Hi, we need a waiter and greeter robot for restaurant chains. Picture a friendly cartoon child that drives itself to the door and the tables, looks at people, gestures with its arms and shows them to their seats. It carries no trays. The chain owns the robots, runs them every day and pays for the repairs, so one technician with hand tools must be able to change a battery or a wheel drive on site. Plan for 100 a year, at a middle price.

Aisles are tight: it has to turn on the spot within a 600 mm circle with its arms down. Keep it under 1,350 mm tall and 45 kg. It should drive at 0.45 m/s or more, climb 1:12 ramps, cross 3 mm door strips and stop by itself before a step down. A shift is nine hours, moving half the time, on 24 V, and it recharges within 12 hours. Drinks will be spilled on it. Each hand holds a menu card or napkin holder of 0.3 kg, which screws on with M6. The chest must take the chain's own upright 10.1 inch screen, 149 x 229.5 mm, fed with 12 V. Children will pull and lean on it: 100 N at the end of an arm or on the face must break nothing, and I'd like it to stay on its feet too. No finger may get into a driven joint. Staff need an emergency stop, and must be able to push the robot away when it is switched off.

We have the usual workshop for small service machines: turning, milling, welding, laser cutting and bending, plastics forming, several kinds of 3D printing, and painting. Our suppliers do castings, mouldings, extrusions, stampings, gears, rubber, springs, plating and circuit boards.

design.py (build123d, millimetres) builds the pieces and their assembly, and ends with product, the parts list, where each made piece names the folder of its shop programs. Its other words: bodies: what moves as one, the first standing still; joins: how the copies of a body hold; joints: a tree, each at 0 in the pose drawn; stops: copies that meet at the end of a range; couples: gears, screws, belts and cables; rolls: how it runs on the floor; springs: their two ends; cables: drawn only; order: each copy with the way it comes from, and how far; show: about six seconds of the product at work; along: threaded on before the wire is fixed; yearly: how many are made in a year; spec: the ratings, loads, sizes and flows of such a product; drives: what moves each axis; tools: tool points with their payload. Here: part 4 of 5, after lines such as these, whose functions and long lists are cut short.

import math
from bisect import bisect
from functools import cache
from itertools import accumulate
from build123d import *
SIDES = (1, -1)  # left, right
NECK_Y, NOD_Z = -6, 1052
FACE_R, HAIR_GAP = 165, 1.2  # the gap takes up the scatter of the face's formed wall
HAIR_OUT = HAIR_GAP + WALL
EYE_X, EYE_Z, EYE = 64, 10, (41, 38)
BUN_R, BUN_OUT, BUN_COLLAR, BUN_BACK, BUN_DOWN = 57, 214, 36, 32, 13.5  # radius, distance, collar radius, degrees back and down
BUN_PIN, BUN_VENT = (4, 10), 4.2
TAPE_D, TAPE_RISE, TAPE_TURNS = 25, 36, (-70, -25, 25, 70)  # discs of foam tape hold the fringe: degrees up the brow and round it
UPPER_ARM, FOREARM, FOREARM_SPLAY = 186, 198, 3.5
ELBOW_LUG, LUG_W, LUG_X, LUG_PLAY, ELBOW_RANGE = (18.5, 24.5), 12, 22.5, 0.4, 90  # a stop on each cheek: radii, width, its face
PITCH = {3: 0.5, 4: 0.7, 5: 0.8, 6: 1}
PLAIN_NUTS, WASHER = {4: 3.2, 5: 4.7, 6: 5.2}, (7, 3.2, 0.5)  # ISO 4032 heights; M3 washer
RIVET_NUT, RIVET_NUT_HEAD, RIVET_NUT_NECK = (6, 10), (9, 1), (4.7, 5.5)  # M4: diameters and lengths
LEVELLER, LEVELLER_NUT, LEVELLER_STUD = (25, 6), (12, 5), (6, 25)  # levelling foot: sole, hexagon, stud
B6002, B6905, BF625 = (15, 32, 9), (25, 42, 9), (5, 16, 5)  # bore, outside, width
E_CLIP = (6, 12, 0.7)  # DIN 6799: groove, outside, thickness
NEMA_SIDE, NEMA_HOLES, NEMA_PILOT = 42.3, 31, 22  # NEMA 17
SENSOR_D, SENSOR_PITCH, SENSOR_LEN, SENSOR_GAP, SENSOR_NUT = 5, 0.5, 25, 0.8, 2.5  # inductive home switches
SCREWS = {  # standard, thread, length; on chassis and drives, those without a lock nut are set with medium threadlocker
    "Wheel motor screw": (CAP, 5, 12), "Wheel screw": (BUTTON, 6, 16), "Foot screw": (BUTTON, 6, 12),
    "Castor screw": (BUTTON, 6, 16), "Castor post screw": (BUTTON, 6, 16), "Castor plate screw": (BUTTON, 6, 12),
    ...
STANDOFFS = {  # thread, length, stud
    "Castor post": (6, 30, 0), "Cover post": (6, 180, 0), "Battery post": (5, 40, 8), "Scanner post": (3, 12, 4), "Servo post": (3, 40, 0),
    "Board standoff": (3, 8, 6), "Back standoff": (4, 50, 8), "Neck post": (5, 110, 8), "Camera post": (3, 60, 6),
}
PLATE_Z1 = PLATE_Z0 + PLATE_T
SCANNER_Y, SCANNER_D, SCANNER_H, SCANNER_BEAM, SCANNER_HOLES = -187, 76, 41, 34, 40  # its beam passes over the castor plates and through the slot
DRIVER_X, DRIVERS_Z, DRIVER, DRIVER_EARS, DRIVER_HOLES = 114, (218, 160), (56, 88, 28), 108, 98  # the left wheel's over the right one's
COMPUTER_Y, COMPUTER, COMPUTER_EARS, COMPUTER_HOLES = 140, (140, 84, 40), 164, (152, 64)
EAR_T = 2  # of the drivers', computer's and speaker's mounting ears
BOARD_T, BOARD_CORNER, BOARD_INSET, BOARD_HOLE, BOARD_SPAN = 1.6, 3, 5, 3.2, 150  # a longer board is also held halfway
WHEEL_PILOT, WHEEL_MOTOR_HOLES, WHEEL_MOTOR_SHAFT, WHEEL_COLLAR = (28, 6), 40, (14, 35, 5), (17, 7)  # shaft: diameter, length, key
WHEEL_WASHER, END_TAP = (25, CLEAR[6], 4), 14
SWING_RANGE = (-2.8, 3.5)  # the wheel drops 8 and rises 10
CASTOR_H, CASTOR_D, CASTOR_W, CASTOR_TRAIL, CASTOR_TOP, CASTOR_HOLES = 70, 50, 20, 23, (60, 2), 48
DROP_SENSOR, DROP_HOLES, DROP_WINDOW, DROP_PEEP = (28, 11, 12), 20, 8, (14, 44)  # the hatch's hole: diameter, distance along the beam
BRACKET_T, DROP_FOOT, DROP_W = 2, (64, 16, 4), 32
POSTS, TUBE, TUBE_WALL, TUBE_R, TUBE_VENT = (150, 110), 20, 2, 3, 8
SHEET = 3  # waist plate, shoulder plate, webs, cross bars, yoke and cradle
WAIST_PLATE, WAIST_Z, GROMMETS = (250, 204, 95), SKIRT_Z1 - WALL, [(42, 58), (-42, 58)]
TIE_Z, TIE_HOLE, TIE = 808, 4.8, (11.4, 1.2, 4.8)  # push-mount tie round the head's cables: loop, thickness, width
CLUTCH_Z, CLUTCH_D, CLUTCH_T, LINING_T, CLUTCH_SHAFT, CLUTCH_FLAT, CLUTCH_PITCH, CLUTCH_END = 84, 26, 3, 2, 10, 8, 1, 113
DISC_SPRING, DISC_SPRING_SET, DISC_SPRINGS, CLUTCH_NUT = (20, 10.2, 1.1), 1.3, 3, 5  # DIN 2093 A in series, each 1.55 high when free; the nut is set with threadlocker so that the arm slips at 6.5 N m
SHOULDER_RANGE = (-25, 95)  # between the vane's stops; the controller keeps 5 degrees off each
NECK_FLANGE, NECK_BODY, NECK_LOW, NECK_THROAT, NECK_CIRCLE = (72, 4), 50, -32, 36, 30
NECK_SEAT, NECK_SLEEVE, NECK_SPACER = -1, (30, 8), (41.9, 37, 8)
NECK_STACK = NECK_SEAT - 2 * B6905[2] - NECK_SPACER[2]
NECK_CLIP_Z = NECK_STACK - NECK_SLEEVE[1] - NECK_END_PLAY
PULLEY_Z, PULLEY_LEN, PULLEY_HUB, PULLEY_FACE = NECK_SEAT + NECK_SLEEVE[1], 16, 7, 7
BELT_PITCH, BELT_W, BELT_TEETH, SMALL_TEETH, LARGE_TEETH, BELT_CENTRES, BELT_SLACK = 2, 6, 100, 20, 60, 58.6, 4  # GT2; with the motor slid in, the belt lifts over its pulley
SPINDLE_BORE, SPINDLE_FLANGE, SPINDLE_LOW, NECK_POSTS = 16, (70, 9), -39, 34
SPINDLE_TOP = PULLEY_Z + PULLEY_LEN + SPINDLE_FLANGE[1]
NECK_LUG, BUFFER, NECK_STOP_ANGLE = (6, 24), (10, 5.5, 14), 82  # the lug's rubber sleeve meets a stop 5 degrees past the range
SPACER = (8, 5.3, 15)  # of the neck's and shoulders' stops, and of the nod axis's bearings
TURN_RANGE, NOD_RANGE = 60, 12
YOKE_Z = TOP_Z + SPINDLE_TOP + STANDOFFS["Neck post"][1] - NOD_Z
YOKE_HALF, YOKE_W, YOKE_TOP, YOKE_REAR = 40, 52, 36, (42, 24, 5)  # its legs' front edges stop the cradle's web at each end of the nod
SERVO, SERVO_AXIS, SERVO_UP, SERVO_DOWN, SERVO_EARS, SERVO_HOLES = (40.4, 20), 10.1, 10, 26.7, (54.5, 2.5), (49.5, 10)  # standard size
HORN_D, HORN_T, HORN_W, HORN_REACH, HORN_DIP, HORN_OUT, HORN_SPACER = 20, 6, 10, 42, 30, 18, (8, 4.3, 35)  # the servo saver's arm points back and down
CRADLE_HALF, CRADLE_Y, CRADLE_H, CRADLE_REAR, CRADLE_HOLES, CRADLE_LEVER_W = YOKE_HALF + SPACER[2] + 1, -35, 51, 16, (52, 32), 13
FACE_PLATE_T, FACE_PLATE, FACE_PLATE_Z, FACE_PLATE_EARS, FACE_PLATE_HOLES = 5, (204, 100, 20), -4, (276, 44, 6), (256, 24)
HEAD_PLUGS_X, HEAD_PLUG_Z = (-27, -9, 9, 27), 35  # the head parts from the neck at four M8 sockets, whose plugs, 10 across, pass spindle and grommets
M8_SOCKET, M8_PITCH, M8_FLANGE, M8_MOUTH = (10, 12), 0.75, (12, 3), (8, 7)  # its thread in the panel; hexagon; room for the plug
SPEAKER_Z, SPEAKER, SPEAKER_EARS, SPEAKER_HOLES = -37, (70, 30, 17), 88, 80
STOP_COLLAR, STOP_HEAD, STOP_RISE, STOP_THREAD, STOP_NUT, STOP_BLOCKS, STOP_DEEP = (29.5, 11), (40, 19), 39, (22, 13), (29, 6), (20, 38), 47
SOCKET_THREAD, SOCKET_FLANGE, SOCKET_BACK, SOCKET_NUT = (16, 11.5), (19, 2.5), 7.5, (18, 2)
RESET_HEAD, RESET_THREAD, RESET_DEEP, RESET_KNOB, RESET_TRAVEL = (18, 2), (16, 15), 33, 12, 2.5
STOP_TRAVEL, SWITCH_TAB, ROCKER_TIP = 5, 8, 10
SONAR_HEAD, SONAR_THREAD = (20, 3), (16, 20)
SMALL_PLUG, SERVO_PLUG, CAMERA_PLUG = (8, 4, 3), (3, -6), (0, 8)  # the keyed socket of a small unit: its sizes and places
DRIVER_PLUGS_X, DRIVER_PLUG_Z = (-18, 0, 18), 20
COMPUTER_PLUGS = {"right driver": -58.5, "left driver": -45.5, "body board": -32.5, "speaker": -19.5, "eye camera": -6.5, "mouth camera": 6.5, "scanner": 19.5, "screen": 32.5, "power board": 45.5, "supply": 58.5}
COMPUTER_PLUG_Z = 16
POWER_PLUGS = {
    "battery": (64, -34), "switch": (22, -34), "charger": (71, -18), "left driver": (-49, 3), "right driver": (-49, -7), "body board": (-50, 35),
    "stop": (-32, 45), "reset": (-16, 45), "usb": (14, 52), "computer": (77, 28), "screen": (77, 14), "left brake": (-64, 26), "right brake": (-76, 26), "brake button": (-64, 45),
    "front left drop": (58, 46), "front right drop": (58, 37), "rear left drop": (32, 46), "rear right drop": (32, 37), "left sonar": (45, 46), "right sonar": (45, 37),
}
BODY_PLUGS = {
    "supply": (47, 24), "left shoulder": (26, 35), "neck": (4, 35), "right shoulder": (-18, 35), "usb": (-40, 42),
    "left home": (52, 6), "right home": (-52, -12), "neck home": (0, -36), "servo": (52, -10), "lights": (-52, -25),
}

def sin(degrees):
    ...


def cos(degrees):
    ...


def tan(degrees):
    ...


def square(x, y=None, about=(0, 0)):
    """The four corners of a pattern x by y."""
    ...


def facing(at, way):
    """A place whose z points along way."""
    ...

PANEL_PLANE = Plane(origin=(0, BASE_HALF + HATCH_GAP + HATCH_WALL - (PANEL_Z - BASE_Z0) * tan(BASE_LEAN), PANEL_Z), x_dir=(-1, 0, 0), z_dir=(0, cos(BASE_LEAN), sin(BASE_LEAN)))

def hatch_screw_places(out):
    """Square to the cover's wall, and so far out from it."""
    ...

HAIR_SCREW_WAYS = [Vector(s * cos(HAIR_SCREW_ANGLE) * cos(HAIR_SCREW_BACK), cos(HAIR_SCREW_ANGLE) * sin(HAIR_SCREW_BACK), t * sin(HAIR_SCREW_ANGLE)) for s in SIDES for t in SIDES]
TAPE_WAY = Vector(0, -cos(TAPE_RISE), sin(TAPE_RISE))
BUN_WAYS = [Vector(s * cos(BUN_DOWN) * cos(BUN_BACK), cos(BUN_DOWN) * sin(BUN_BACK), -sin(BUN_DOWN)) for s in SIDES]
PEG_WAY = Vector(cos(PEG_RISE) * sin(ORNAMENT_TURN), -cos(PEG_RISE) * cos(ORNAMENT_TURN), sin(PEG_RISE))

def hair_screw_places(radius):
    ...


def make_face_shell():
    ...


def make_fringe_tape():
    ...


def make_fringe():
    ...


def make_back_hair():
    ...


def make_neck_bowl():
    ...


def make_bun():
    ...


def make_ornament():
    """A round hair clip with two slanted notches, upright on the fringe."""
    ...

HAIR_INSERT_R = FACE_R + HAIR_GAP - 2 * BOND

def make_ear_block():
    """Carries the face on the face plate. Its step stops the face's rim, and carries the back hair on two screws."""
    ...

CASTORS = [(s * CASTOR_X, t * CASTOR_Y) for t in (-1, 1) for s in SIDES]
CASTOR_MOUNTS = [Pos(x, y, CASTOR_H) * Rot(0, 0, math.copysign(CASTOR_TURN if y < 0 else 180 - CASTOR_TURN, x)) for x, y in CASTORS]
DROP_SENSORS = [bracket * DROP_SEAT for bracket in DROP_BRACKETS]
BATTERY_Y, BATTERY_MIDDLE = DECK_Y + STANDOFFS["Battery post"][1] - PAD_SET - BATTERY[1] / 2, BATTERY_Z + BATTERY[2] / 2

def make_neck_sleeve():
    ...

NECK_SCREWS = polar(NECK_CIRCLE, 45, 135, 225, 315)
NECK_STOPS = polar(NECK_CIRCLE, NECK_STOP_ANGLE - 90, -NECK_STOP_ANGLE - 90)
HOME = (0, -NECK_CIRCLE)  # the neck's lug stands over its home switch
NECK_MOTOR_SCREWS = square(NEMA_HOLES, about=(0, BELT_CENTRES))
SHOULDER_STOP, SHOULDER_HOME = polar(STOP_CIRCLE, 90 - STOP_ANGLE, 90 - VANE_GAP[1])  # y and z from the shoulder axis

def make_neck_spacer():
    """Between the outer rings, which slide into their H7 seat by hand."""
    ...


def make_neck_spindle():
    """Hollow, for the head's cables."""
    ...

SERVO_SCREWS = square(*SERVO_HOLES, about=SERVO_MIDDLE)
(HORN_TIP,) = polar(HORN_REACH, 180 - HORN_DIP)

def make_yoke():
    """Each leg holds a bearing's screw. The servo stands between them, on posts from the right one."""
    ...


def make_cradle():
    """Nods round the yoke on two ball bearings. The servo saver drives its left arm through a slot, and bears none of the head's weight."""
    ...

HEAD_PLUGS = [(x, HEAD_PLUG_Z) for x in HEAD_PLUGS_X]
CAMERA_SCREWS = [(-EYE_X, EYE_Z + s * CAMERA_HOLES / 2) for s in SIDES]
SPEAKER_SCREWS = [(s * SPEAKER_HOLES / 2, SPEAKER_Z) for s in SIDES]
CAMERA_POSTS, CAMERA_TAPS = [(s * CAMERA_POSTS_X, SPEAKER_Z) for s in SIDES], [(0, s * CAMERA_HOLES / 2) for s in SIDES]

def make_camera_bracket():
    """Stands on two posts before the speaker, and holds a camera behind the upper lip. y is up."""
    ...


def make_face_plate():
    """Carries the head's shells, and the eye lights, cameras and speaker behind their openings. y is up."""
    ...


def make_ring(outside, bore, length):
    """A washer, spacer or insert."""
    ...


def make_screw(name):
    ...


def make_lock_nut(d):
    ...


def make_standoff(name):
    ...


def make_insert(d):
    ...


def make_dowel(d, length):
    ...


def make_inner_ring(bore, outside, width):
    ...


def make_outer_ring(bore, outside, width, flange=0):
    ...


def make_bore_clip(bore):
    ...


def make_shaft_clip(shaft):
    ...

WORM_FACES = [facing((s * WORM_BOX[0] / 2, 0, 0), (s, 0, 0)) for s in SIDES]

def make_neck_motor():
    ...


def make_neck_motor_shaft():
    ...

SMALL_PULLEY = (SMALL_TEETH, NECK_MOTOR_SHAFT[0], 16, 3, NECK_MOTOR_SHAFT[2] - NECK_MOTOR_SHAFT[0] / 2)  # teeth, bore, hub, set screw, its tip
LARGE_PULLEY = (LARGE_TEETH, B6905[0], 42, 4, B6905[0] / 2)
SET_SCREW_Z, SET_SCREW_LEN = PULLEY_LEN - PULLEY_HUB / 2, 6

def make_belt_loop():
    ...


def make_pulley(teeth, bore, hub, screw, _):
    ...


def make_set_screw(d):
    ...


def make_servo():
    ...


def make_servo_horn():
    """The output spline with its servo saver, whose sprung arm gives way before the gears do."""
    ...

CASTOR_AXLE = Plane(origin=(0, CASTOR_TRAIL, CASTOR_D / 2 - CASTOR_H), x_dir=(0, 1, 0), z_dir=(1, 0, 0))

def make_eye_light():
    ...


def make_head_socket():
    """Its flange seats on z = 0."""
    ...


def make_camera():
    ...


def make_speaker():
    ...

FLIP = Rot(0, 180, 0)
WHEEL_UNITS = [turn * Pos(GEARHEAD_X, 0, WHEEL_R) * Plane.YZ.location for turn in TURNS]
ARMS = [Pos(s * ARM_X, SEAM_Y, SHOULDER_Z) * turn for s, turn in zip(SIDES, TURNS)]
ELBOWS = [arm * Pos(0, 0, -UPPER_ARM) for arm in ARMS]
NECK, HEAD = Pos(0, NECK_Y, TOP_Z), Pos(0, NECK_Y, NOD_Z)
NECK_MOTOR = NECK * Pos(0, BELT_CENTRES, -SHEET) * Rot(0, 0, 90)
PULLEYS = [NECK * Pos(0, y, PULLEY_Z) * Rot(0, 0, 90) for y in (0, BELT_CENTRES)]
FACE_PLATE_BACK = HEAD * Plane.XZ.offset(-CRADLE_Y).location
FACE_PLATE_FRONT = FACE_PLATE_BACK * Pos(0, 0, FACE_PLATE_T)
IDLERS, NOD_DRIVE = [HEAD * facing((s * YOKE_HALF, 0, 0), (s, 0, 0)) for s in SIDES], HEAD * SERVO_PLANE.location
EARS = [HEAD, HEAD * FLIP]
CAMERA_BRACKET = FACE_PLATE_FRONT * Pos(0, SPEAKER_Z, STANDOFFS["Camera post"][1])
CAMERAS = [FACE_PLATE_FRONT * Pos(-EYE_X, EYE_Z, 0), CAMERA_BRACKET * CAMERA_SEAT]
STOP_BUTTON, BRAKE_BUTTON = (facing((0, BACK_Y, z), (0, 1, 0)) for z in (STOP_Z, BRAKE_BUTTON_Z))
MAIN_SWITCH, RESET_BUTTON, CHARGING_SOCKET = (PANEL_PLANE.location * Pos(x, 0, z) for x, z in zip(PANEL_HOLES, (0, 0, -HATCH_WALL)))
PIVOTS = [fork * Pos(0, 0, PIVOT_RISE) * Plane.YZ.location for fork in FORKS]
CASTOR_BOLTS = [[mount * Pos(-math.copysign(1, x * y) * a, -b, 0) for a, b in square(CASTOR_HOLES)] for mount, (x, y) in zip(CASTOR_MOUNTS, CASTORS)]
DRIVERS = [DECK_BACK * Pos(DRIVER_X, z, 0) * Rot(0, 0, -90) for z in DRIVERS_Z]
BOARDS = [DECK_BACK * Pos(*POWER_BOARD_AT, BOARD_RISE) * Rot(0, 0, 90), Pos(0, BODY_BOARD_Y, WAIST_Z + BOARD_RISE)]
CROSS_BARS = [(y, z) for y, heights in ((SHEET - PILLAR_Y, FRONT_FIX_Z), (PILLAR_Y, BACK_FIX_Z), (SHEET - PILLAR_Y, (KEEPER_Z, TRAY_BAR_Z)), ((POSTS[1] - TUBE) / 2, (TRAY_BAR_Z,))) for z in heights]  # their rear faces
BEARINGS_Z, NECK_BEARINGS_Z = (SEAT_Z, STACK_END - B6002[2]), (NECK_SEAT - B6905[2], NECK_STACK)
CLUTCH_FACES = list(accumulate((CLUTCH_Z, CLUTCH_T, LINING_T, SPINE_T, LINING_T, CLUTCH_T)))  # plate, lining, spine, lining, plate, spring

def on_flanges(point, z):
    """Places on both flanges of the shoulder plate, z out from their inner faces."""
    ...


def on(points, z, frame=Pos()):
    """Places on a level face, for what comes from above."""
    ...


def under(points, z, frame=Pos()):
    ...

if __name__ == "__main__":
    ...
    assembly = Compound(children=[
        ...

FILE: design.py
        *[at * make_screw("Neck screw") for at in on(NECK_SCREWS, NECK_FLANGE[1], NECK)],  # Neck screw
        *[at * make_ring(*SPACER) for at in on(NECK_STOPS, NECK_FLANGE[1], NECK)],  # Neck stop
        *[at * make_screw("Neck stop screw") for at in on(NECK_STOPS, NECK_FLANGE[1] + SPACER[2], NECK)],  # Neck stop screw
        *[at * make_lock_nut(5) for at in under(NECK_STOPS, -SHEET, NECK)],  # Neck stop nut
        *[NECK * Pos(0, 0, z) * make_inner_ring(*B6905) for z in NECK_BEARINGS_Z],  # Neck bearing inner ring
        *[NECK * Pos(0, 0, z) * make_outer_ring(*B6905) for z in NECK_BEARINGS_Z],  # Neck bearing outer ring
        *[NECK * Pos(0, 0, z) * make_neck_sleeve() for z in (NECK_SEAT, NECK_CLIP_Z)],  # Neck sleeve
        NECK * Pos(0, 0, NECK_STACK + B6905[2]) * make_neck_spacer(),  # Neck spacer-1
        NECK * Pos(0, 0, NECK_STACK) * FLIP * make_bore_clip(B6905[1]),  # Neck bore circlip-1
        NECK * Pos(0, 0, NECK_CLIP_Z) * FLIP * make_shaft_clip(B6905[0]),  # Neck shaft circlip-1
        NECK * make_neck_spindle(),  # Neck spindle-1
        NECK * Pos(*HOME, SPINDLE_TOP) * FLIP * make_dowel(*NECK_LUG),  # Neck lug-1
        NECK * Pos(*HOME, SPINDLE_TOP - SPINDLE_FLANGE[1]) * FLIP * make_ring(*BUFFER),  # Neck buffer-1
        NECK_MOTOR * make_neck_motor(),  # Neck motor-1
        NECK_MOTOR * make_neck_motor_shaft(),  # Neck motor shaft-1
        *[at * make_screw("Neck motor screw") for at in on(NECK_MOTOR_SCREWS, 0, NECK)],  # Neck motor screw
        PULLEYS[0] * make_pulley(*LARGE_PULLEY),  # Spindle pulley-1
        PULLEYS[0] * facing((LARGE_PULLEY[4] + SET_SCREW_LEN, 0, SET_SCREW_Z), (1, 0, 0)) * make_set_screw(LARGE_PULLEY[3]),  # Spindle pulley screw-1
        PULLEYS[1] * make_pulley(*SMALL_PULLEY),  # Motor pulley-1
        PULLEYS[1] * facing((SMALL_PULLEY[4] + SET_SCREW_LEN, 0, SET_SCREW_Z), (1, 0, 0)) * make_set_screw(SMALL_PULLEY[3]),  # Motor pulley screw-1
        PULLEYS[0] * Pos(0, 0, 1 + (PULLEY_FACE - BELT_W) / 2) * make_belt_loop(),  # Neck belt-1
        *[at * make_standoff("Neck post") for at in on(square(NECK_POSTS), SPINDLE_TOP, NECK)],  # Neck post

        HEAD * make_yoke(),  # Yoke-1
        *[at * make_screw("Yoke screw") for at in on(square(NECK_POSTS), YOKE_Z + SHEET, HEAD)],  # Yoke screw
        NOD_DRIVE * make_servo(),  # Nod servo-1
        NOD_DRIVE * make_servo_horn(),  # Nod servo horn-1
        *[at * make_standoff("Servo post") for at in under(SERVO_SCREWS, 0, NOD_DRIVE)],  # Servo post
        *[at * make_ring(*WASHER) for at in on(SERVO_SCREWS, SERVO_EARS[1], NOD_DRIVE)],  # Servo washer
        *[at * make_screw("Servo screw") for at in on(SERVO_SCREWS, SERVO_EARS[1] + WASHER[2], NOD_DRIVE) + under(SERVO_SCREWS, -STANDOFFS["Servo post"][1] - SHEET, NOD_DRIVE)],  # Servo screw
        HEAD * make_cradle(),  # Cradle-1
        NOD_DRIVE * Pos(*HORN_TIP, HORN_OUT) * make_ring(*HORN_SPACER),  # Horn spacer-1
        NOD_DRIVE * Pos(*HORN_TIP, HORN_OUT + HORN_SPACER[2] + SHEET) * make_screw("Horn screw"),  # Horn screw-1
        *[idler * make_ring(*SPACER) for idler in IDLERS],  # Idler spacer
        *[idler * Pos(0, 0, SPACER[2]) * make_inner_ring(*BF625) for idler in IDLERS],  # Idler inner ring
        *[idler * Pos(0, 0, SPACER[2]) * make_outer_ring(*BF625, flange=1) for idler in IDLERS],  # Idler outer ring
        *[idler * Pos(0, 0, SPACER[2] + BF625[2]) * make_screw("Idler screw") for idler in IDLERS],  # Idler screw
        *[idler * FLIP * Pos(0, 0, SHEET) * make_lock_nut(5) for idler in IDLERS],  # Idler nut
        FACE_PLATE_BACK * make_face_plate(),  # Face plate-1
        *[at * make_head_socket() for at in under(HEAD_PLUGS, 0, FACE_PLATE_BACK)],  # Head socket
        *[at * make_screw("Cradle screw") for at in under(square(*CRADLE_HOLES), -SHEET, FACE_PLATE_BACK)],  # Cradle screw
        *[FACE_PLATE_FRONT * Pos(s * EYE_X, EYE_Z, 0) * make_eye_light() for s in SIDES],  # Eye light
        *[at * make_camera() for at in CAMERAS],  # Camera
        *[at * make_screw("Camera screw") for at in under(CAMERA_SCREWS, 0, FACE_PLATE_BACK)],  # Camera screw
        *[at * make_standoff("Camera post") for at in on(CAMERA_POSTS, 0, FACE_PLATE_FRONT)],  # Camera post
        CAMERA_BRACKET * make_camera_bracket(),  # Camera bracket-1
        *[at * make_screw("Camera bracket screw") for at in under(CAMERA_TAPS, -BRACKET_T, CAMERAS[1]) + on([(x, 0) for x, _ in CAMERA_POSTS], BRACKET_T, CAMERA_BRACKET)],  # Camera bracket screw
        FACE_PLATE_FRONT * Pos(0, SPEAKER_Z, 0) * make_speaker(),  # Speaker-1
        *[at * make_screw("Speaker screw") for at in on(SPEAKER_SCREWS, EAR_T, FACE_PLATE_FRONT)],  # Speaker screw

        HEAD * make_face_shell(),  # Face-1
        *[HEAD * Rot(0, 0, turn) * make_fringe_tape() for turn in TAPE_TURNS],  # Fringe tape
        HEAD * make_fringe(),  # Fringe-1
        HEAD * make_ornament(),  # Hair ornament-1
        HEAD * make_neck_bowl(),  # Neck bowl-1
        *[ear * make_ear_block() for ear in EARS],  # Ear block
        *[at * make_insert(4) for at in under(square(*FACE_PLATE_HOLES), 0, FACE_PLATE_FRONT)],  # Face plate insert
        *[at * make_screw("Face plate screw") for at in under(square(*FACE_PLATE_HOLES), 0, FACE_PLATE_BACK)],  # Face plate screw
        *[HEAD * at * make_insert(3) for at in hair_screw_places(HAIR_INSERT_R)],  # Hair insert
        HEAD * make_back_hair(),  # Back hair-1
        *[HEAD * at * make_screw("Hair screw") for at in hair_screw_places(FACE_R + HAIR_OUT)],  # Hair screw
        *[HEAD * facing(way * BUN_OUT, way) * make_bun() for way in BUN_WAYS],  # Bun
        *[HEAD * facing(way * FACE_R, way) * make_dowel(*BUN_PIN) for way in BUN_WAYS],  # Bun pin
    ])


# ======== The product

WHITE, RED, BROWN, GREY = "white paint", "#d2181c paint", "#33201e paint", "grey paint"
STEEL, ALUMINIUM, SHAFT_STEEL = "mild steel S235", "aluminium 6061-T6", "steel C45"
X, Y, Z = Vector(1, 0, 0), Vector(0, 1, 0), Vector(0, 0, 1)
SIDE_NAMES, CASTOR_NAMES = ("left", "right"), ("front left castor", "front right castor", "rear left castor", "rear right castor")


def xyz(v):
    return [round(c, 3) for c in Vector(v)]


def made(name, material, finish, **more):
    return {name: {"folder": name.lower().replace(" ", "_"), "material": material, "finish": finish, **more}}


def bought(name, material, finish, grams, *threads, **more):
    return {"bought": name, "material": material, "finish": finish, "grams": grams, **({"threads": list(threads)} if threads else {}), **more}


def thread(d, start, end, male=False, pitch=None):
    return {"male": male, "d": d, "pitch": pitch or PITCH[d], "from": xyz(start), "to": xyz(end)}


def tapped(d, points, start, end):
    return [thread(d, (x, y, start), (x, y, end)) for x, y in points]


def standoff(name, material, grams):
    d, length, stud = STANDOFFS[name]
    ends = [thread(d, (0, 0, length), (0, 0, max(length - 3 * d, 2))), thread(d, (0, 0, 0), (0, 0, -stud or 3 * d), male=stud > 0)] if stud or length > 6 * d else tapped(d, [(0, 0)], 0, length)
    return bought(f"male-female hexagon standoff M{d} x {length} + {stud}" if stud else f"hexagon standoff M{d} x {length}, female-female", material, material, grams, *ends)


def pulley(teeth, bore, hub, screw, _, grams):
    return bought(f"timing pulley GT2, {teeth} teeth, 6 mm belt, bore {bore}", "aluminium 6061", "aluminium", grams, thread(screw, (bore / 2, 0, SET_SCREW_Z), (hub / 2, 0, SET_SCREW_Z)))


def each(name, count, unit=0):
    """The copies of one unit, where each unit has so many."""
    return [f"{name}-{unit * count + n + 1}" for n in range(count)]


def one(unit, *names):
    return [f"{name}-{unit + 1}" for name in names]


def joined(kind, copies, to):
    return [[copy, to, kind] for copy in copies]


def put(copies, way=None, travel=40):
    step = {"put": [copies] if isinstance(copies, str) else copies}
    return {**step, "from": xyz(way), "travel": travel} if way else step


def group(name, *steps):
    return {"group": name, "steps": list(steps)}


def hinge(name, on_body, moves, at, axis, **more):
    return {"name": name, "type": "hinge", "on": on_body, "moves": moves, "at": xyz(at), "axis": xyz(axis), **more}


WHEEL_GEAR_MOTOR = "brushless planetary gear motor 7.5 N m, 24 V 60 W 3.8 A, 3000 rpm, 50:1, shaft load 400 N, with Hall sensors and a spring brake that holds 5 N m"
SHOULDER_GEAR_MOTOR = "self-locking worm gear motor 5.5 N m, 50:1, with NEMA 17 stepper 1.7 A"
NECK_STEPPER = "NEMA 17 stepper motor 0.42 N m 1.2 A, 40 long, with socket and D shaft 5"
NOD_SERVO = "standard servo, digital, 7.4 V 2.6 A, 3.5 N m stall, with a sprung servo saver that gives way at 2.5 N m"
DRIVE_WHEEL = "drive wheel 165 x 36, rubber on aluminium, bore 14 with keyway, 60 kg"
CASTOR = "swivel castor 50 x 20, grey rubber, 70 high on a 60 mm plate, 40 kg"
STOP = "latching mushroom stop button 22 mm, 2 NC, 3 A, for a 3 mm panel"
ROCKER = "round rocker switch, hole 23, on-off, 20 A 24 V, for panels to 3 mm"
SOCKET, RESET = "GX16 charging socket, 3 pins, 7 A, for panels to 3 mm", "stainless push button for a 16 mm hole, momentary, 2 NO, 3 A"
SONAR = "ultrasonic range sensor for a 16 mm hole, 30 to 2000 mm, 5 V 15 mA, pulse output"
NECK_BEARING, IDLER_BEARING = "sealed ball bearing 6905-2RS, 25 x 42 x 9", "flanged ball bearing F625-2RS, 5 x 16 x 5"

PIECES = {
    **made("Base cover", "ABS", WHITE), **made("Hatch", "ABS", WHITE), **made("Skirt", "ABS", RED), **made("Belt", "ABS", BROWN),
    **made("Torso front", "ABS", WHITE), **made("Torso back", "ABS", WHITE), **made("Chest frame", "ABS", RED),
    **made("Face", "ABS", WHITE), **made("Fringe", "ABS", BROWN), **made("Back hair", "ABS", BROWN, inside="light grey plastic"),
    **made("Neck bowl", "ABS", BROWN), **made("Bun", "PVC", BROWN), **made("Hair ornament", "resin", RED),
    **made("Shoulder bend", "resin", WHITE), **made("Upper arm", "resin", WHITE), **made("Elbow ball", "resin", WHITE), **made("Forearm", "resin", WHITE),
    **made("Cover block", "ABS", "black plastic"), **made("Chest pillar", "ABS", "white plastic"), **made("Ear block", "ABS", "white plastic"), **made("Seam strip", "ABS", "white plastic"),
    **made("Bottom plate", ALUMINIUM, "black paint"), **made("Sleeve", SHAFT_STEEL, "blackened steel"), **made("Wheel washer", STEEL, "zinc steel"),
    **made("Castor plate", STEEL, "black paint"), **made("Swing arm", STEEL, "zinc steel"), **made("Drive plate", STEEL, "zinc steel"), **made("Swing fork", STEEL, "zinc steel"),
    **made("Swing pin", SHAFT_STEEL, "blackened steel"), **made("Spring post", SHAFT_STEEL, "blackened steel"),
    **made("Spring cap", ALUMINIUM, "aluminium"), **made("Wheel spring", "spring steel", "blackened steel"),
    **made("Battery tray", STEEL, GREY), **made("Battery bar", STEEL, "zinc steel"), **made("Deck", STEEL, "zinc steel"),
    **made("Power board", "FR4", "green plastic"), **made("Body board", "FR4", "green plastic"),
    **made("Post", STEEL, GREY), **made("Foot bar", STEEL, GREY), **made("Waist plate", STEEL, GREY), **made("Cross bar", STEEL, GREY), **made("Shoulder plate", STEEL, GREY), **made("Shoulder web", STEEL, GREY),
    **made("Shoulder housing", ALUMINIUM, "aluminium"), **made("Shoulder shaft", SHAFT_STEEL, "blackened steel"),
    **made("Clutch plate", "brass C260", "brass"), **made("Arm spine", ALUMINIUM, "aluminium"), **made("Shoulder vane", STEEL, "zinc steel"),
    **made("Neck housing", ALUMINIUM, "aluminium"), **made("Neck spindle", ALUMINIUM, "aluminium"), **made("Neck sleeve", ALUMINIUM, "aluminium"), **made("Neck spacer", ALUMINIUM, "aluminium"),
    **made("Yoke", STEEL, "zinc steel"), **made("Cradle", STEEL, "zinc steel"), **made("Face plate", ALUMINIUM, "aluminium"),
    **made("Shoulder guard", "ABS", "black plastic"), **made("Scanner seat", STEEL, "zinc steel"), **made("Drop bracket", STEEL, "black paint"), **made("Camera bracket", STEEL, "black paint"),

    "Wheel motor": bought(WHEEL_GEAR_MOTOR, "steel", "black paint", 2250, *tapped(5, square(WHEEL_MOTOR_HOLES), 0, -12)),
    "Wheel motor output": bought(WHEEL_GEAR_MOTOR, "steel", "ground steel", 56, *tapped(6, [(0, 0)], WHEEL_MOTOR_SHAFT[1], WHEEL_MOTOR_SHAFT[1] - END_TAP)),
    "Shoulder motor": bought(SHOULDER_GEAR_MOTOR, "steel", "black paint", 720, *[thread(3, *((face * Pos(x, y, z)).position for z in (0, -8))) for face in WORM_FACES for x, y in square(NEMA_HOLES)]),
    "Shoulder motor output": bought(SHOULDER_GEAR_MOTOR, "steel", "ground steel", 12),
    "Neck motor": bought(NECK_STEPPER, "steel", "black paint", 276, *tapped(3, square(NEMA_HOLES), 0, -4.5)),
    "Neck motor shaft": bought(NECK_STEPPER, "steel", "ground steel", 4),
    "Nod servo": bought(NOD_SERVO, "PA6-GF30", "black plastic", 60),
    "Nod servo horn": bought(NOD_SERVO, "aluminium", "aluminium", 9, *tapped(4, [HORN_TIP], HORN_OUT, HORN_OUT - HORN_T)),
    "Wheel hub": bought(DRIVE_WHEEL, "aluminium", "aluminium", 365),
    "Tyre": bought(DRIVE_WHEEL, "rubber", "black rubber", 240),
    "Castor top": bought(CASTOR, "zinc steel", "zinc steel", 86),
    "Castor fork": bought(CASTOR, "zinc steel", "zinc steel", 93),
    "Castor wheel": bought(CASTOR, "rubber", "grey rubber", 33),
    "Spindle pulley": pulley(*LARGE_PULLEY, 34),
    "Motor pulley": pulley(*SMALL_PULLEY, 6),
    "Neck belt": bought("timing belt round-tooth 2 mm, 6 wide, endless, 200 long, 100 teeth", "rubber", "black rubber", 1.5, flexible=True),

    "Battery": bought("lithium battery pack 24 V 30 Ah, 25 A, with protection board and thermistor", "PVC", "#20242c plastic", 4600),
    "Laser scanner": bought("360 degree laser scanner, 25 m, 5 V 0.5 A, USB", "ABS", "black plastic", 190, *tapped(3, square(SCANNER_HOLES), 0, 5)),
    "Wheel driver": bought("brushless motor driver 24 V, 5 A, 8 A peak, Hall inputs, current limit, RS-485", "aluminium", "black paint", 220),
    "Drop sensor": bought("infrared distance switch with background suppression, 20 to 300 mm, 12 V 20 mA, NPN", "ABS", "black plastic", 6),
    "Sonar": bought(SONAR, "ABS", "black plastic", 9, thread(SONAR_THREAD[0], (0, 0, 0), (0, 0, -SONAR_THREAD[1]), True, 1)),
    "Sonar nut": bought(SONAR, "brass", "nickel", 1.4, thread(SONAR_THREAD[0], (0, 0, 0), (0, 0, SOCKET_NUT[1]), False, 1)),
    "Computer": bought("fanless computer 12 V 15 W with USB, RS-485, screen socket, wireless and 5 W audio output", "aluminium", "black paint", 950),
    "Home switch": bought("inductive proximity switch M5 x 25, 1.5 mm, 5 V, NPN", "stainless steel 303", "stainless steel", 4, thread(SENSOR_D, (0, 0, 0), (0, 0, SENSOR_LEN), True, SENSOR_PITCH)),
    "Eye light": bought("LED ring module 66 mm, 24 RGB, 5 V 0.3 A, self-adhesive", "FR4", "white plastic", 7),
    "Camera": bought("USB camera module, 2 MP colour and time-of-flight depth, with microphones, 5 V 0.5 A", "ABS", "grey plastic", 22, *tapped(3, CAMERA_TAPS, 0, 6)),
    "Speaker": bought("boxed loudspeaker 70 x 30, 8 ohm, 3 W", "ABS", "black plastic", 35),
    "Stop button": bought(STOP, "PA6", "yellow plastic", 14, thread(STOP_THREAD[0], (0, 0, -STOP_THREAD[1]), (0, 0, -0.5), True, 1.5)),
    "Stop button head": bought(STOP, "PA6", "red plastic", 14),
    "Stop button nut": bought(STOP, "PA6", "grey plastic", 4, thread(STOP_THREAD[0], (0, 0, 0), (0, 0, STOP_NUT[1]), False, 1.5)),
    "Stop button contacts": bought(STOP, "PA6", "grey plastic", 28),
    "Reset button": bought(RESET, "stainless steel 304", "stainless steel", 13.7, thread(RESET_THREAD[0], (0, 0, 0), (0, 0, -RESET_THREAD[1]), True, 1)),
    "Reset button knob": bought(RESET, "stainless steel 304", "stainless steel", 2.3),
    "Reset button nut": bought(RESET, "brass", "nickel", 1.4, thread(RESET_THREAD[0], (0, 0, 0), (0, 0, SOCKET_NUT[1]), False, 1)),
    "Head socket": bought("keyed M8 socket with leads, 4 pins, 30 V 3 A, screwed into the panel by M10 x 0.75", "brass", "nickel", 6.3, thread(M8_SOCKET[0], (0, 0, 0), (0, 0, -M8_SOCKET[1]), True, M8_PITCH)),
    "Main switch": bought(ROCKER, "PA6", "black plastic", 6),
    "Main switch rocker": bought(ROCKER, "PC", "black plastic", 2.5),
    "Charging socket": bought(SOCKET, "zinc", "nickel", 12, thread(SOCKET_THREAD[0], (0, 0, 0), (0, 0, SOCKET_THREAD[1]), True, 1)),
    "Charging socket nut": bought(SOCKET, "brass", "nickel", 1.4, thread(SOCKET_THREAD[0], (0, 0, 0), (0, 0, SOCKET_NUT[1]), False, 1)),

    "Bearing inner ring": {"bought": "BEARING 6002"}, "Bearing outer ring": {"bought": "BEARING 6002"},
    "Neck bearing inner ring": bought(NECK_BEARING, "bearing steel", "ground steel", 14),
    "Neck bearing outer ring": bought(NECK_BEARING, "bearing steel", "ground steel", 28),
    "Idler inner ring": bought(IDLER_BEARING, "bearing steel", "ground steel", 1.5),
    "Idler outer ring": bought(IDLER_BEARING, "bearing steel", "ground steel", 4),
    "Bore circlip": bought("bore circlip DIN 472 32 x 1.2, groove 33.7 x 1.3", "spring steel", "blackened spring steel", 2.3, flexible=True),
    "Neck bore circlip": bought("bore circlip DIN 472 42 x 1.75, groove 44.5 x 1.85", "spring steel", "blackened spring steel", 5.4, flexible=True),
    "Shaft circlip": bought("shaft circlip DIN 471 15 x 1, groove 14.3 x 1.1", "spring steel", "blackened spring steel", 0.7, flexible=True),
    "Neck shaft circlip": bought("shaft circlip DIN 471 25 x 1.2, groove 23.9 x 1.3", "spring steel", "blackened spring steel", 1.9, flexible=True),
    "E-clip": {"bought": f"DIN6799 {E_CLIP[0]}"},
    "Swing bush": bought("flanged plain bush 8 x 10 x 5.5, flange 15, plastic", "PA6", "dark grey plastic", 0.4),
    "Hatch nut": bought("blind rivet nut M4, flat head, sheet 0.5-3, steel", "zinc steel", "zinc steel", 1.4, *tapped(4, [(0, 0)], -RIVET_NUT_NECK[1], -RIVET_NUT[1])),
    "Cover leveller": bought("adjusting foot M6 x 25 on a plastic sole of 25, 50 kg", "PA6", "black plastic", 8.4, thread(6, *[(0, 0, LEVELLER[1] + LEVELLER_NUT[1] + z) for z in (0, LEVELLER_STUD[1])], male=True)),
    "Horn spacer": bought("round spacer M4 x 35, bore 4.3, outside 8, aluminium", "aluminium", "aluminium", 3.4),
    "Disc spring": bought("disc spring DIN 2093 A, 20 x 10.2 x 1.1, free height 1.55, set to 1.3 and 1150 N", "spring steel 51CrV4", "blackened spring steel", 2),
    "Clutch lining": bought("friction washer 26 x 10.2 x 2", "phenolic laminate", "#a8822e plastic", 1.6),
    "Elbow washer": bought("rubber friction washer 34 x 28 x 1.7, 50 Shore A, self-adhesive", "rubber NBR", "black rubber", 0.6),
    **{name: bought("round spacer M5 x 15, bore 5.3, outside 8, steel", "zinc steel", "zinc steel", 3.3) for name in ("Idler spacer", "Neck stop", "Shoulder stop")},
    "Grommet": bought("rubber grommet for a 20 mm hole, 20 x 15, 3 mm panel", "rubber", "black rubber", 2.2, flexible=True),
    "Hatch seal": bought("self-adhesive closed-cell foam tape 6 x 1.5", "foam", "black rubber", 2),
    "Fringe tape": bought("disc of foam tape 25 x 1.2, adhesive on both sides", "foam", "grey rubber", 0.4),
    "Cable tie": bought("push-mount stand-off cable tie 4.8 wide, for a 4.8 hole and 3 mm panel", "PA6", "black plastic", 0.6, flexible=True),
    "Neck buffer": bought("rubber sleeve 10 x 5.5 x 14", "rubber", "black rubber", 0.9),
    "Neck lug": bought("hardened dowel pin 6 m6 x 24, steel, ISO 8734", "hardened steel, 60 HRC", "ground steel", 5.3),
    "Battery pad": bought("self-adhesive foam pad 56 x 30 x 4.5", "foam", "black rubber", 2),
    "Castor post": standoff("Castor post", "zinc steel", 14), "Battery post": standoff("Battery post", "zinc steel", 16), "Scanner post": standoff("Scanner post", "brass", 2.4), "Cover post": standoff("Cover post", "zinc steel", 114), "Servo post": standoff("Servo post", "brass", 7.8),
    "Board standoff": standoff("Board standoff", "brass", 1.8), "Back standoff": standoff("Back standoff", "zinc steel", 16), "Neck post": standoff("Neck post", "zinc steel", 47), "Camera post": standoff("Camera post", "brass", 13),
    "Cover insert": {"bought": "INSERT M5x8"}, "Chest insert": {"bought": "INSERT M4x8"}, "Face plate insert": {"bought": "INSERT M4x8"}, "Hair insert": {"bought": "INSERT M3x6"},
    "Wrist insert": {"bought": "INSERT M6x10"}, "Cover post nut": {"bought": "ISO4032 M6"}, "Deck spacer nut": {"bought": "ISO4032 M5"},
    "Bun pin": {"bought": "ISO2338 4x10"}, "Servo washer": {"bought": "ISO7089 M3"}, "Back standoff nut": {"bought": "ISO4032 M4"},
    "Clutch nut": {"bought": "ISO4035 M10x1"}, "Home switch nut": {"bought": "ISO4035 M5x0.5"},
    **{f"{name} nut": {"bought": f"ISO7040 M{d}"} for name, d in {"Castor": 6, "Elbow": 6, "Swing": 5, "Deck": 5, "Shoulder stop": 5, "Neck stop": 5, "Idler": 5}.items()},
    "Spindle pulley screw": {"bought": "ISO4026 M4x6"}, "Motor pulley screw": {"bought": "ISO4026 M3x6"},
    **{name: {"bought": f"{standard} M{d}x{length}"} for name, (standard, d, length) in SCREWS.items()},
}
PIECES |= {f"Brake {name}": dict(PIECES[f"Reset {name}"]) for name in ("button", "button knob", "button nut")}
PIECES["Shoulder plate"]["threads"] = [thread(SENSOR_D, (*HOME, 0), (*HOME, -SHEET), pitch=SENSOR_PITCH)] + [
    thread(SENSOR_D, *(at.position - NECK.position for at in ends), pitch=SENSOR_PITCH) for ends in zip(on_flanges(SHOULDER_HOME, 0), on_flanges(SHOULDER_HOME, SHEET))]
PIECES["Face plate"]["threads"] = [thread(M8_SOCKET[0], (x, y, 0), (x, y, FACE_PLATE_T), pitch=M8_PITCH) for x, y in HEAD_PLUGS]
PIECES["Shoulder shaft"]["threads"] = [thread(CLUTCH_SHAFT, (0, 0, CLUTCH_FACES[4]), (0, 0, CLUTCH_END), True, CLUTCH_PITCH)]

BODIES = {
    "frame": ["Bottom plate-1"],
    "stop head": ["Stop button head-1"],
    "reset knob": ["Reset button knob-1"],
    "brake knob": ["Brake button knob-1"],
    "rocker": ["Main switch rocker-1"],
    "neck motor": one(0, "Neck motor shaft", "Motor pulley", "Motor pulley screw"),
    "neck": [*one(0, "Neck spindle", "Neck lug", "Neck buffer", "Neck shaft circlip", "Spindle pulley", "Spindle pulley screw", "Yoke", "Nod servo"), *each("Servo screw", 8), "Grommet-3",
             *[copy for name in ("Neck bearing inner ring", "Neck sleeve", "Idler spacer", "Idler inner ring", "Idler screw", "Idler nut") for copy in each(name, 2)],
             *[copy for name in ("Neck post", "Yoke screw", "Servo post", "Servo washer") for copy in each(name, 4)]],
    "head": [*one(0, "Cradle", "Nod servo horn", "Horn spacer", "Horn screw", "Face plate", "Camera bracket", "Speaker", "Face", "Fringe", "Hair ornament", "Neck bowl", "Back hair"),
             *[copy for name in ("Idler outer ring", "Eye light", "Camera", "Camera screw", "Camera post", "Speaker screw", "Ear block", "Bun", "Bun pin") for copy in each(name, 2)],
             *[copy for name in ("Head socket", "Camera bracket screw", "Fringe tape", "Cradle screw", "Face plate insert", "Face plate screw", "Hair insert", "Hair screw") for copy in each(name, 4)]],
}
JOINS = [
    *[[post, f"Foot bar-{1 + (y < 0)}", "weld"] for post, (_, y) in zip(each("Post", 4), square(*POSTS))],  # MIG fillets
    *joined("weld", each("Post", 4), "Waist plate-1"), *joined("weld", each("Post", 4), "Shoulder plate-1"),  # all round at the waist plate, against spills
    *[[post, bar, "weld"] for post, (_, y) in zip(each("Post", 4), square(*POSTS)) for bar, (at, _) in zip(each("Cross bar", len(CROSS_BARS)), CROSS_BARS) if at * y > 0],
    *joined("weld", each("Shoulder web", 2), "Shoulder plate-1"), *joined("weld", ["Post-1", "Post-3"], "Shoulder web-1"),
    *joined("glue", each("Cover block", 4), "Base cover-1"), *joined("crimp", each("Hatch nut", 4), "Base cover-1"), ["Main switch-1", "Hatch-1", "snap"], ["Hatch seal-1", "Hatch-1", "glue"],
    *joined("weld", ["Cross bar-6", "Cross bar-7"], "Battery tray-1"), ["Battery pad-1", "Battery bar-1", "glue"],
    *joined("glue", each("Chest pillar", 4), "Chest frame-1"), *joined("glue", ["Chest frame-1", *each("Seam strip", 2)], "Torso front-1"),
    *joined("glue", ["Neck bowl-1", *each("Ear block", 2), *each("Fringe tape", 4)], "Face-1"), *joined("glue", ["Hair ornament-1", *each("Fringe tape", 4)], "Fringe-1"),
    *joined("glue", each("Bun", 2) + each("Bun pin", 2), "Back hair-1"), *joined("glue", each("Eye light", 2), "Face plate-1"),
    # The knurled inserts are melted in with a hot tip: press
    *[[*one(k, insert, block), "press"] for insert, block in (("Cover insert", "Cover block"), ("Chest insert", "Chest pillar")) for k in range(4)],
    *[pair for k in range(2) for pair in joined("press", each("Hair insert", 2, k) + each("Face plate insert", 2, 1 - k), f"Ear block-{k + 1}")],
    ["Neck lug-1", "Neck spindle-1", "press"],
    ["Neck buffer-1", "Neck lug-1", "press"],  # the rubber is stretched on
    *joined("press", each("Idler outer ring", 2), "Cradle-1"), ["Neck bore circlip-1", "Neck housing-1", "snap"],
    *joined("snap", each("Grommet", 2), "Waist plate-1"), ["Grommet-3", "Yoke-1", "snap"], ["Cable tie-1", "Shoulder web-2", "snap"],
]
JOINTS = [
    hinge("head turn", "frame", "neck", NECK.position, Z, range=[-TURN_RANGE, TURN_RANGE]),
    hinge("neck motor", "frame", "neck motor", NECK_MOTOR.position, Z),
    hinge("head nod", "neck", "head", HEAD.position, X, range=[-NOD_RANGE, NOD_RANGE]),
    hinge("main switch", "frame", "rocker", MAIN_SWITCH.position, X, range=[0, 2 * ROCKER_TIP]),
    {"name": "stop button", "type": "slide", "on": "frame", "moves": "stop head", "at": xyz(STOP_BUTTON.position), "axis": xyz(-Y), "range": [0, STOP_TRAVEL]},
    {"name": "reset button", "type": "slide", "on": "frame", "moves": "reset knob", "at": xyz(RESET_BUTTON.position), "axis": xyz(-PANEL_PLANE.z_dir), "range": [0, RESET_TRAVEL]},
    {"name": "brake button", "type": "slide", "on": "frame", "moves": "brake knob", "at": xyz(BRAKE_BUTTON.position), "axis": xyz(-Y), "range": [0, RESET_TRAVEL]},
]
STOPS = [{"joint": "head nod", "at": s * NOD_RANGE, "between": ["Cradle-1", "Yoke-1"]} for s in SIDES]  # the controller keeps a degree off each
DRIVES = [
    {"joint": "head turn", "by": ["Neck motor-1", "Neck motor shaft-1"], "rated": 0.6, "peak": 1, "speed": 60},
    {"joint": "head nod", "by": ["Nod servo-1", "Nod servo horn-1"], "rated": 1.2, "peak": 2, "speed": 40},
]
for k, name in enumerate(CASTOR_NAMES):
    top = Pos(*CASTORS[k], CASTOR_H)
    BODIES |= {f"{name} fork": one(k, "Castor fork"), f"{name} wheel": one(k, "Castor wheel")}
    JOINTS += [hinge(f"{name} swivel", "frame", f"{name} fork", top.position, Z),
               hinge(f"{name} wheel", f"{name} fork", f"{name} wheel", (top * CASTOR_AXLE.location).position, X)]
SWING_ARMS = each("Swing arm", 2)

for k, side in enumerate(SIDE_NAMES):
    BODIES[f"{side} swing arm"] = [SWING_ARMS[k], *one(k, "Wheel motor"), *each("Wheel motor screw", 4, k), *each("Swing bush", 2, k)]
    BODIES[f"{side} wheel"] = one(k, "Wheel motor output", "Wheel hub", "Tyre", "Wheel washer", "Wheel screw")
    BODIES[f"{side} upper arm"] = [
        *one(k, "Shoulder motor output", "Shoulder shaft", "Sleeve", "Shaft circlip", "Arm spine", "Clutch nut", "Shoulder bend", "Shoulder vane", "Upper arm", "Elbow bolt", "Elbow nut"),
        *each("Disc spring", DISC_SPRINGS, k), *[copy for name in ("Bearing inner ring", "Clutch plate", "Clutch lining", "Arm screw") for copy in each(name, 2, k)]]
    BODIES[f"{side} forearm"] = [*one(k, "Elbow ball", "Forearm", "Wrist insert"), *each("Elbow washer", 2, k)]
    JOINS += joined("glue", [f"Forearm-{k + 1}", *each("Elbow washer", 2, k)], f"Elbow ball-{k + 1}") + joined("press", each("Swing bush", 2, k), SWING_ARMS[k])
    JOINS += [[*one(k, "Shoulder vane", "Shoulder bend"), "glue"], [*one(k, "Wrist insert", "Forearm"), "glue"]]
    JOINTS += [hinge(f"{side} spring", "frame", f"{side} swing arm", PIVOTS[k].position, -Y * SIDES[k], range=list(SWING_RANGE)),  # it drops only into a dip, or when the castors stand on a sill
               hinge(f"{side} wheel", f"{side} swing arm", f"{side} wheel", WHEEL_UNITS[k].position, X),
               hinge(f"{side} shoulder", "frame", f"{side} upper arm", ARMS[k].position, -X, range=list(SHOULDER_RANGE), holds_by=one(k, "Shoulder motor", "Shoulder motor output")),
               hinge(f"{side} elbow", f"{side} upper arm", f"{side} forearm", ELBOWS[k].position, -X, range=[0, ELBOW_RANGE], holds_by=[f"Elbow washer-{2 * k + 1}", f"Upper arm-{k + 1}"])]
    STOPS += [{"joint": f"{side} spring", "at": at, "between": [SWING_ARMS[k], *one(k, stop)]} for at, stop in zip(SWING_RANGE, ("Spring post", "Spring cap"))]
    STOPS += [{"joint": f"{side} shoulder", "at": at, "between": one(k, "Shoulder vane", "Shoulder stop")} for at in SHOULDER_RANGE]
    STOPS += [{"joint": f"{side} elbow", "at": at, "between": one(k, "Upper arm", "Elbow ball")} for at in (0, ELBOW_RANGE)]
    DRIVES += [{"joint": f"{side} wheel", "by": one(k, "Wheel motor", "Wheel motor output"), "rated": 7.5, "peak": 12, "speed": 360, "brake": True},
               {"joint": f"{side} shoulder", "by": one(k, "Shoulder motor", "Shoulder motor output"), "rated": 4, "peak": 5, "speed": 45}]


def wheel_steps(k, out):
    """A whole drive is built on the bench, and goes in from below with all covers on."""
    bushes, along = each("Swing bush", 2, k), Z.cross(out)
    return [
        group(f"swing arm {k + 1}", put(SWING_ARMS[k]), put(bushes[0], along, 20), put(bushes[1], -along, 20), put(one(k, "Wheel motor", "Wheel motor output"), -out), put(each("Wheel motor screw", 4, k), out)),
        group(f"wheel drive {k + 1}", put(one(k, "Drive plate")), put(one(k, "Spring post"), Z), put(one(k, "Spring post screw"), -Z), put(one(k, "Swing fork"), Z), put(each("Swing screw", 4, k), -Z), put(each("Swing nut", 4, k), Z),
              put(f"@swing arm {k + 1}", Z, 80), put(one(k, "Swing pin"), along, 90), put(each("E-clip", 2, k), Z), put(one(k, "Wheel spring"), Z, 60), put(one(k, "Spring cap"), Z, 60), put(one(k, "Spring cap screw"), Z),
              put(one(k, "Wheel hub", "Tyre"), out, 60), put(one(k, "Wheel washer"), out), put(one(k, "Wheel screw"), out)),
        put(f"@wheel drive {k + 1}", -Z, 150), put(each("Drive plate screw", 4, k), -Z),
    ]


def castor_steps(k):
    screws, up = each("Castor screw", 4, k), Plane(DROP_SENSORS[k]).z_dir
    ways = [bolt.position - CASTOR_MOUNTS[k].position for bolt in CASTOR_BOLTS[k]]
    return [
        group(f"drop sensor {k + 1}", put(one(k, "Drop bracket")), put(one(k, "Drop sensor"), up), put(each("Drop sensor screw", 2, k), up)),
        group(CASTOR_NAMES[k], put(one(k, "Castor plate")), put(one(k, "Castor top", "Castor fork", "Castor wheel"), -Z), put(f"@drop sensor {k + 1}", Z),
              *[put(nut, way.normalized()) for nut, way in zip(each("Castor nut", 3, k), ways[1:])], put(screws[1:], Z), {"put": screws[:1], "path": [xyz(-Z * 20), xyz(ways[0])]}, put(one(k, "Cover post"), Z)),
        put(f"@{CASTOR_NAMES[k]}", Z, 180), put(each("Castor plate screw", 3, k), Z, 120),
    ]


def shoulder_steps(k, out):
    near, far = zip(each("Bearing inner ring", 2, k), each("Bearing outer ring", 2, k))
    return [
        put(one(k, "Shoulder stop"), out), put(one(k, "Shoulder stop screw"), out), put(one(k, "Home switch"), out), {"put": one(k, "Shoulder stop nut", "Home switch nut"), "path": [xyz(-out * 20), xyz(-Z * 130)]},
        group(f"shoulder spindle {k + 1}", put(one(k, "Shoulder shaft")), put(list(near), out, 90), put(one(k, "Sleeve"), out, 80), put(list(far), out, 70), put(one(k, "Shaft circlip"), out, 60)),
        group(f"shoulder unit {k + 1}", put(one(k, "Shoulder housing")), put(f"@shoulder spindle {k + 1}", out, 70), put(one(k, "Bore circlip"), out, 60)),
        put(one(k, "Shoulder motor", "Shoulder motor output"), -Z, 100),
        put(f"@shoulder unit {k + 1}", out), put(each("Shoulder motor screw", 4, k), out, 130), put(one(k, "Shoulder guard"), out, 130), put(each("Guard screw", 2, k), out, 130),
    ]


def arm_steps(k, out):
    plates, linings, washers, screws = (each(name, 2, k) for name in ("Clutch plate", "Clutch lining", "Elbow washer", "Arm screw"))
    return [
        group(f"forearm {k + 1}", put(one(k, "Elbow ball")), put(one(k, "Forearm"), -Z), put(one(k, "Wrist insert"), out * sin(FOREARM_SPLAY) - Z * cos(FOREARM_SPLAY)), put(washers[0], out), put(washers[1], -out)),
        group(f"arm {k + 1}", put(one(k, "Shoulder bend")), put(one(k, "Shoulder vane"), -out), put(one(k, "Arm spine"), -Z, 130), put(one(k, "Upper arm"), -Z), put(screws[0], Y * out.X), put(screws[1], -Y * out.X),
              put(f"@forearm {k + 1}", -Z, 80), put(one(k, "Elbow nut"), -out), put(one(k, "Elbow bolt"), out, 90)),
        put(plates[0], out), put(linings[0], out), put(f"@arm {k + 1}", out, 120),
        put(linings[1], out, 50), put(plates[1], out, 50), *[put(spring, out, 50) for spring in each("Disc spring", DISC_SPRINGS, k)], put(one(k, "Clutch nut"), out, 50),
    ]


def idler_steps(k, out):
    return [put(one(k, "Idler spacer"), out), put(one(k, "Idler inner ring", "Idler outer ring"), out), put(one(k, "Idler nut"), Z, 50), put(one(k, "Idler screw"), out)]


PANEL_OUT, HATCH_WAYS = PANEL_PLANE.z_dir, [Plane(at).z_dir for at in hatch_screw_places(0)]
ORDER = [
    group("frame", put(each("Foot bar", 2)), put(each("Post", 4), Z), put(["Cross bar-6", "Cross bar-7"], -Y), put("Battery tray-1", Z), put("Cross bar-5", -Y), put("Waist plate-1", Z, 430),
          put(each("Cross bar", 2), -Y), put(each("Cross bar", 2, 1), Y), put("Shoulder plate-1", Z, 100), put(each("Shoulder web", 2), -Z, 50)),
    group("deck", put("Deck-1"), put(each("Deck screw", 4), Y), put(each("Deck spacer nut", 4), -Y), put(each("Battery post", 2), Y), put(each("Board standoff", 6), Y), put("Power board-1", Y), put(each("Board screw", 6), Y)),
    group("frame with deck", put("@frame"), put("@deck", Y, 60), put(each("Deck nut", 4), -Y),
          put("Grommet-1", Z, 60), put("Grommet-2", Z, 60), put(each("Board standoff", 10)[6:], Z, 60), put("Body board-1", Z, 60), put(each("Board screw", 10)[6:], Z, 60)),
    put("Bottom plate-1"), put(each("Castor post", 12), Z), put(each("Castor post screw", 12), -Z),
    *[step for k in range(4) for step in castor_steps(k)], put("Computer-1", Z, 250), put(each("Computer screw", 4), Z, 250),
    put("@frame with deck", Z, 250), put(each("Foot screw", 6), -Z),

    *[step for k in range(4) for step in (group(f"cover block {k + 1}", put(one(k, "Cover block")), put(one(k, "Cover insert"), -Z)), put(f"@cover block {k + 1}", Z, 150))], put(each("Cover screw", 4), -Z),
    put(each("Cover post nut", 4), Z), put(each("Cover leveller", 4), Z),
    group("base cover", put("Base cover-1"), *[put(one(k, "Hatch nut"), way) for k, way in enumerate(HATCH_WAYS)]),
    put("@base cover", Z, 870), put("Skirt-1", Z, 600), put("Belt-1", Z, 440), put(each("Waist screw", 4), Z),  # the skirt is bedded in soft sealing putty, which also fills the waist's grommets round their cables
    *wheel_steps(0, X), *wheel_steps(1, -X),
    group("scanner", put("Laser scanner-1"), put(each("Scanner post", 4), -Z), put("Scanner seat-1", -Z), put(each("Scanner screw", 4), -Z)), put("@scanner", -Z, 70), put(each("Scanner seat screw", 4), -Z),
    *[{"put": one(k, "Wheel driver"), "path": [xyz(Y * 20 - Z * (z - BATTERY_MIDDLE)), xyz(X * 80), xyz(Y * 160)]} for k, z in enumerate(DRIVERS_Z)], put(each("Driver screw", 4), Y, 180),  # through the hatch
    put("Battery-1", Y, 420), group("battery clamp", put("Battery bar-1"), put("Battery pad-1", -Y)), put("@battery clamp", Y), put(each("Battery screw", 2), Y),
    group("hatch", put("Hatch-1"), put("Hatch seal-1", -Y, 60), put(["Main switch-1", "Main switch rocker-1"], PANEL_OUT), put(["Reset button-1", "Reset button knob-1"], PANEL_OUT), put("Reset button nut-1", -PANEL_OUT),
          put("Charging socket-1", -PANEL_OUT), put("Charging socket nut-1", PANEL_OUT), put(each("Sonar", 2), PANEL_OUT), put(each("Sonar nut", 2), -PANEL_OUT)),
    put("@hatch", Y, 70), *[put(one(k, "Hatch screw"), way) for k, way in enumerate(HATCH_WAYS)],

    group("neck bearings", put("Neck housing-1"), put(one(0, "Neck bearing inner ring", "Neck bearing outer ring"), -Z), put("Neck spacer-1", -Z),
          put(one(1, "Neck bearing inner ring", "Neck bearing outer ring"), -Z), put("Neck bore circlip-1", -Z)),
    put("@neck bearings", Z, 50), put(each("Neck screw", 4), Z), put("Home switch-3", -Z, 110), put("Home switch nut-3", -Z, 110),
    put(each("Neck stop", 2), Z), put(each("Neck stop screw", 2), Z), put(each("Neck stop nut", 2), -Z, 110),
    group("neck spindle", put("Neck spindle-1"), put("Neck lug-1", Z), put("Neck buffer-1", -Z), put("Spindle pulley-1", -Z, 60), put("Spindle pulley screw-1", Y), put("Neck sleeve-1", -Z, 50)),
    {"put": ["Neck belt-1"], "in_place": "wound"},  # it is laid slack round the spindle's pulley as that goes in; the motor follows, and is slid back to tighten it
    put("@neck spindle", Z, 70), put("Neck sleeve-2", -Z, 80), put("Neck shaft circlip-1", -Z, 80),
    group("neck drive", put(["Neck motor-1", "Neck motor shaft-1"]), put("Motor pulley-1", Z), put("Motor pulley screw-1", Y)), put("@neck drive", -Z), put(each("Neck motor screw", 4), Z),
    {"put": ["Cable tie-1"], "path": [xyz(-Y * 12), xyz(-Z * 50)]},
    *shoulder_steps(0, X), *shoulder_steps(1, -X), put(each("Back standoff", 4), Y), put(each("Back standoff nut", 4), -Y),

    *[step for k in range(4) for step in (group(f"pillar {k + 1}", put(one(k, "Chest pillar")), put(one(k, "Chest insert"), Y)), put(f"@pillar {k + 1}", -Y))], put(each("Chest screw", 4), Y, 180),
    group("torso front", put("Torso front-1"), put("Chest frame-1", -Y), put("Seam strip-1", -X), put("Seam strip-2", X)), put("@torso front", -Y, 150),
    group("torso back", put("Torso back-1"), put(["Stop button-1", "Stop button head-1"], Y), put("Stop button nut-1", -Y), put("Stop button contacts-1", -Y),
          put(["Brake button-1", "Brake button knob-1"], Y), put("Brake button nut-1", -Y)),
    put("@torso back", Y, 160), put(each("Back screw", 4), Y),
    *arm_steps(0, X), *arm_steps(1, -X),

    put(each("Neck post", 4), Z), group("yoke", put("Yoke-1"), put("Grommet-3", -Z, 60)), put("@yoke", Z), put(each("Yoke screw", 4), Z, 90),
    group("nod drive", put(["Nod servo-1", "Nod servo horn-1"]), put(each("Servo post", 4), -X), put(each("Servo washer", 4), X), put(each("Servo screw", 4), X)),
    put("@nod drive", Z, 60), put(each("Servo screw", 4, 1), -X),
    put("Cradle-1", -Y, 90), *idler_steps(0, X), *idler_steps(1, -X),
    *[group(f"ear {k + 1}", put(one(k, "Ear block")), put(each("Face plate insert", 2, 1 - k), Y), *[put(f"Hair insert-{n + 1}", HAIR_SCREW_WAYS[n]) for n in (2 * k, 2 * k + 1)]) for k in range(2)],
    group("mouth camera", put("Camera bracket-1"), put("Camera-2", Plane(CAMERAS[1]).z_dir), put(each("Camera bracket screw", 2), -Plane(CAMERAS[1]).z_dir)),
    group("face plate", put("Face plate-1"), put(each("Head socket", 4), Y), put(each("Eye light", 2), -Y), put(["Camera-1", "Speaker-1"], -Y), put(each("Camera screw", 2), Y), put(each("Speaker screw", 2), -Y),
          put(each("Camera post", 2), -Y), put("@mouth camera", -Y), put(each("Camera bracket screw", 2, 1), -Y), put("@ear 1", X), put("@ear 2", -X), put(each("Face plate screw", 4), Y, 60)),
    group("face", put("Face-1"), *[put(one(k, "Fringe tape"), TAPE_WAY.rotate(Axis.Z, turn)) for k, turn in enumerate(TAPE_TURNS)], put("Fringe-1", TAPE_WAY, 170), put("Hair ornament-1", PEG_WAY),
          put("Neck bowl-1", Y, 200), put("@face plate", Y, 180)),
    {"put": ["@face"], "path": [xyz(-Y * 2), xyz(Z * 100), xyz(Y * 9), xyz(Z * 100), xyz(-Y * 110)]}, put(each("Cradle screw", 4), Y, 100), put("Horn spacer-1", Y), put("Horn screw-1", X, 130),
    group("back hair", put("Back hair-1"), *[step for k, way in enumerate(BUN_WAYS) for step in (put(one(k, "Bun pin"), way), put(one(k, "Bun"), way))]),
    put("@back hair", Y, 200), *[put(one(k, "Hair screw"), way) for k, way in enumerate(HAIR_SCREW_WAYS)],
]


def cable(d, colour="black", **corners):
    """A cable through the corners given for each body in turn, rounded to four diameters. It hangs free from one body to the next."""
    points = [(body, Vector(p)) for body, places in corners.items() for p in places]
    ways = [(b - a).normalized() for (_, a), (_, b) in zip(points, points[1:])]
    through = [(*points[0], ways[0])]
    for (body, p), a, b in zip(points[1:], ways, ways[1:]):
        trim = 4 * d * tan(a.get_angle(b) / 2)
        through += [(body, p - a * trim, a), (body, p + b * trim, b)] if trim > 1 else [(body, p, b)]
    return {"d": d, "finish": f"{colour} rubber", "through": [[body, xyz(p), xyz(way)] for body, p, way in through + [(*points[-1], ways[-1])]]}


def plug(at, way, out):
    """A socket, and the corner at which its cable has come straight out of it."""
    return [Vector(at), Vector(at) + way * out]


def place(frame, *point):
    return (frame * Pos(*point)).position


def power_plug(name, out):
    return plug(place(BOARDS[0], *POWER_PLUGS[name], BOARD_T), Y, out)


def body_plug(name, out):
    return plug(place(BOARDS[1], *BODY_PLUGS[name], BOARD_T), Z, out)


def rise(at, z):
    """A socket that looks up, and the corner over it at height z."""
    return plug(at, Z, z - at.Z)


def computer_plug(name, z):
    """Out toward the hatch, and up to height z."""
    socket, corner = plug((COMPUTER_PLUGS[name], COMPUTER_Y + COMPUTER[1] / 2 + 1.5, PLATE_Z1 + COMPUTER_PLUG_Z), Y, 17)
    return [socket, *rise(corner, z)]


def driver_plug(driver, number, out):
    """Motor, control, supply."""
    return plug(place(DRIVERS[driver], DRIVER_PLUGS_X[number], DRIVER[1] / 2 + 1, DRIVER_PLUG_Z), -X, out)


def drop_plug(sensor, out):
    return plug(place(DROP_SENSORS[sensor], 0, 0, DROP_SENSOR[2] + SMALL_PLUG[2]), Plane(DROP_SENSORS[sensor]).z_dir, out)[::-1]


def to_the_drive(d, drive, socket, lead):
    """It ends in a slack bow over a socket of the gear motor. Unplugged at the deck, it comes out with the drive."""
    return cable(d, **{"frame": lead, f"{SIDE_NAMES[drive]} swing arm": plug(place(WHEEL_UNITS[drive], 0, *socket), Z, 5 * d)[::-1]})


def power_rise(name, out, z):
    socket, corner = power_plug(name, out)
    return [socket, *rise(corner, z)]


def panel_plug(unit, deep, out=60):
    return plug(place(unit, 0, 0, -deep), -PANEL_OUT, out)[::-1]


def riser(grommet, dx, dy, *heights):
    return [(GROMMETS[grommet][0] + dx, GROMMETS[grommet][1] + dy, z) for z in heights]


def in_head(*points):
    return [place(HEAD, *p) for p in points]


def up_the_neck(lead, x, y, *onward):
    """From the frame's cable tie through the hollow spindle, in which it twists, and through the yoke's grommet."""
    return cable(3, frame=[*lead, (x, NECK_Y + y, 730), (x, NECK_Y + y, TIE_Z + 4)], neck=in_head((x, y, YOKE_Z - 20), *onward))


def to_the_face(lead, x, y, socket_x):
    """On under the servo, and behind it in a slack bow to a socket of the face plate."""
    low = YOKE_Z / 2 - y
    run = up_the_neck(lead, x, y, (x, y, low), (x, YOKE_REAR[0], low))
    run["through"] += cable(3, head=in_head((socket_x, YOKE_W / 2, HEAD_PLUG_Z), (socket_x, CRADLE_Y + M8_FLANGE[1], HEAD_PLUG_Z)))["through"]
    return run


def pigtail(socket_x, *corners):
    return cable(3, head=in_head((socket_x, CRADLE_Y - M8_SOCKET[1], HEAD_PLUG_Z), (socket_x, LOOP_Y, HEAD_PLUG_Z), *corners))
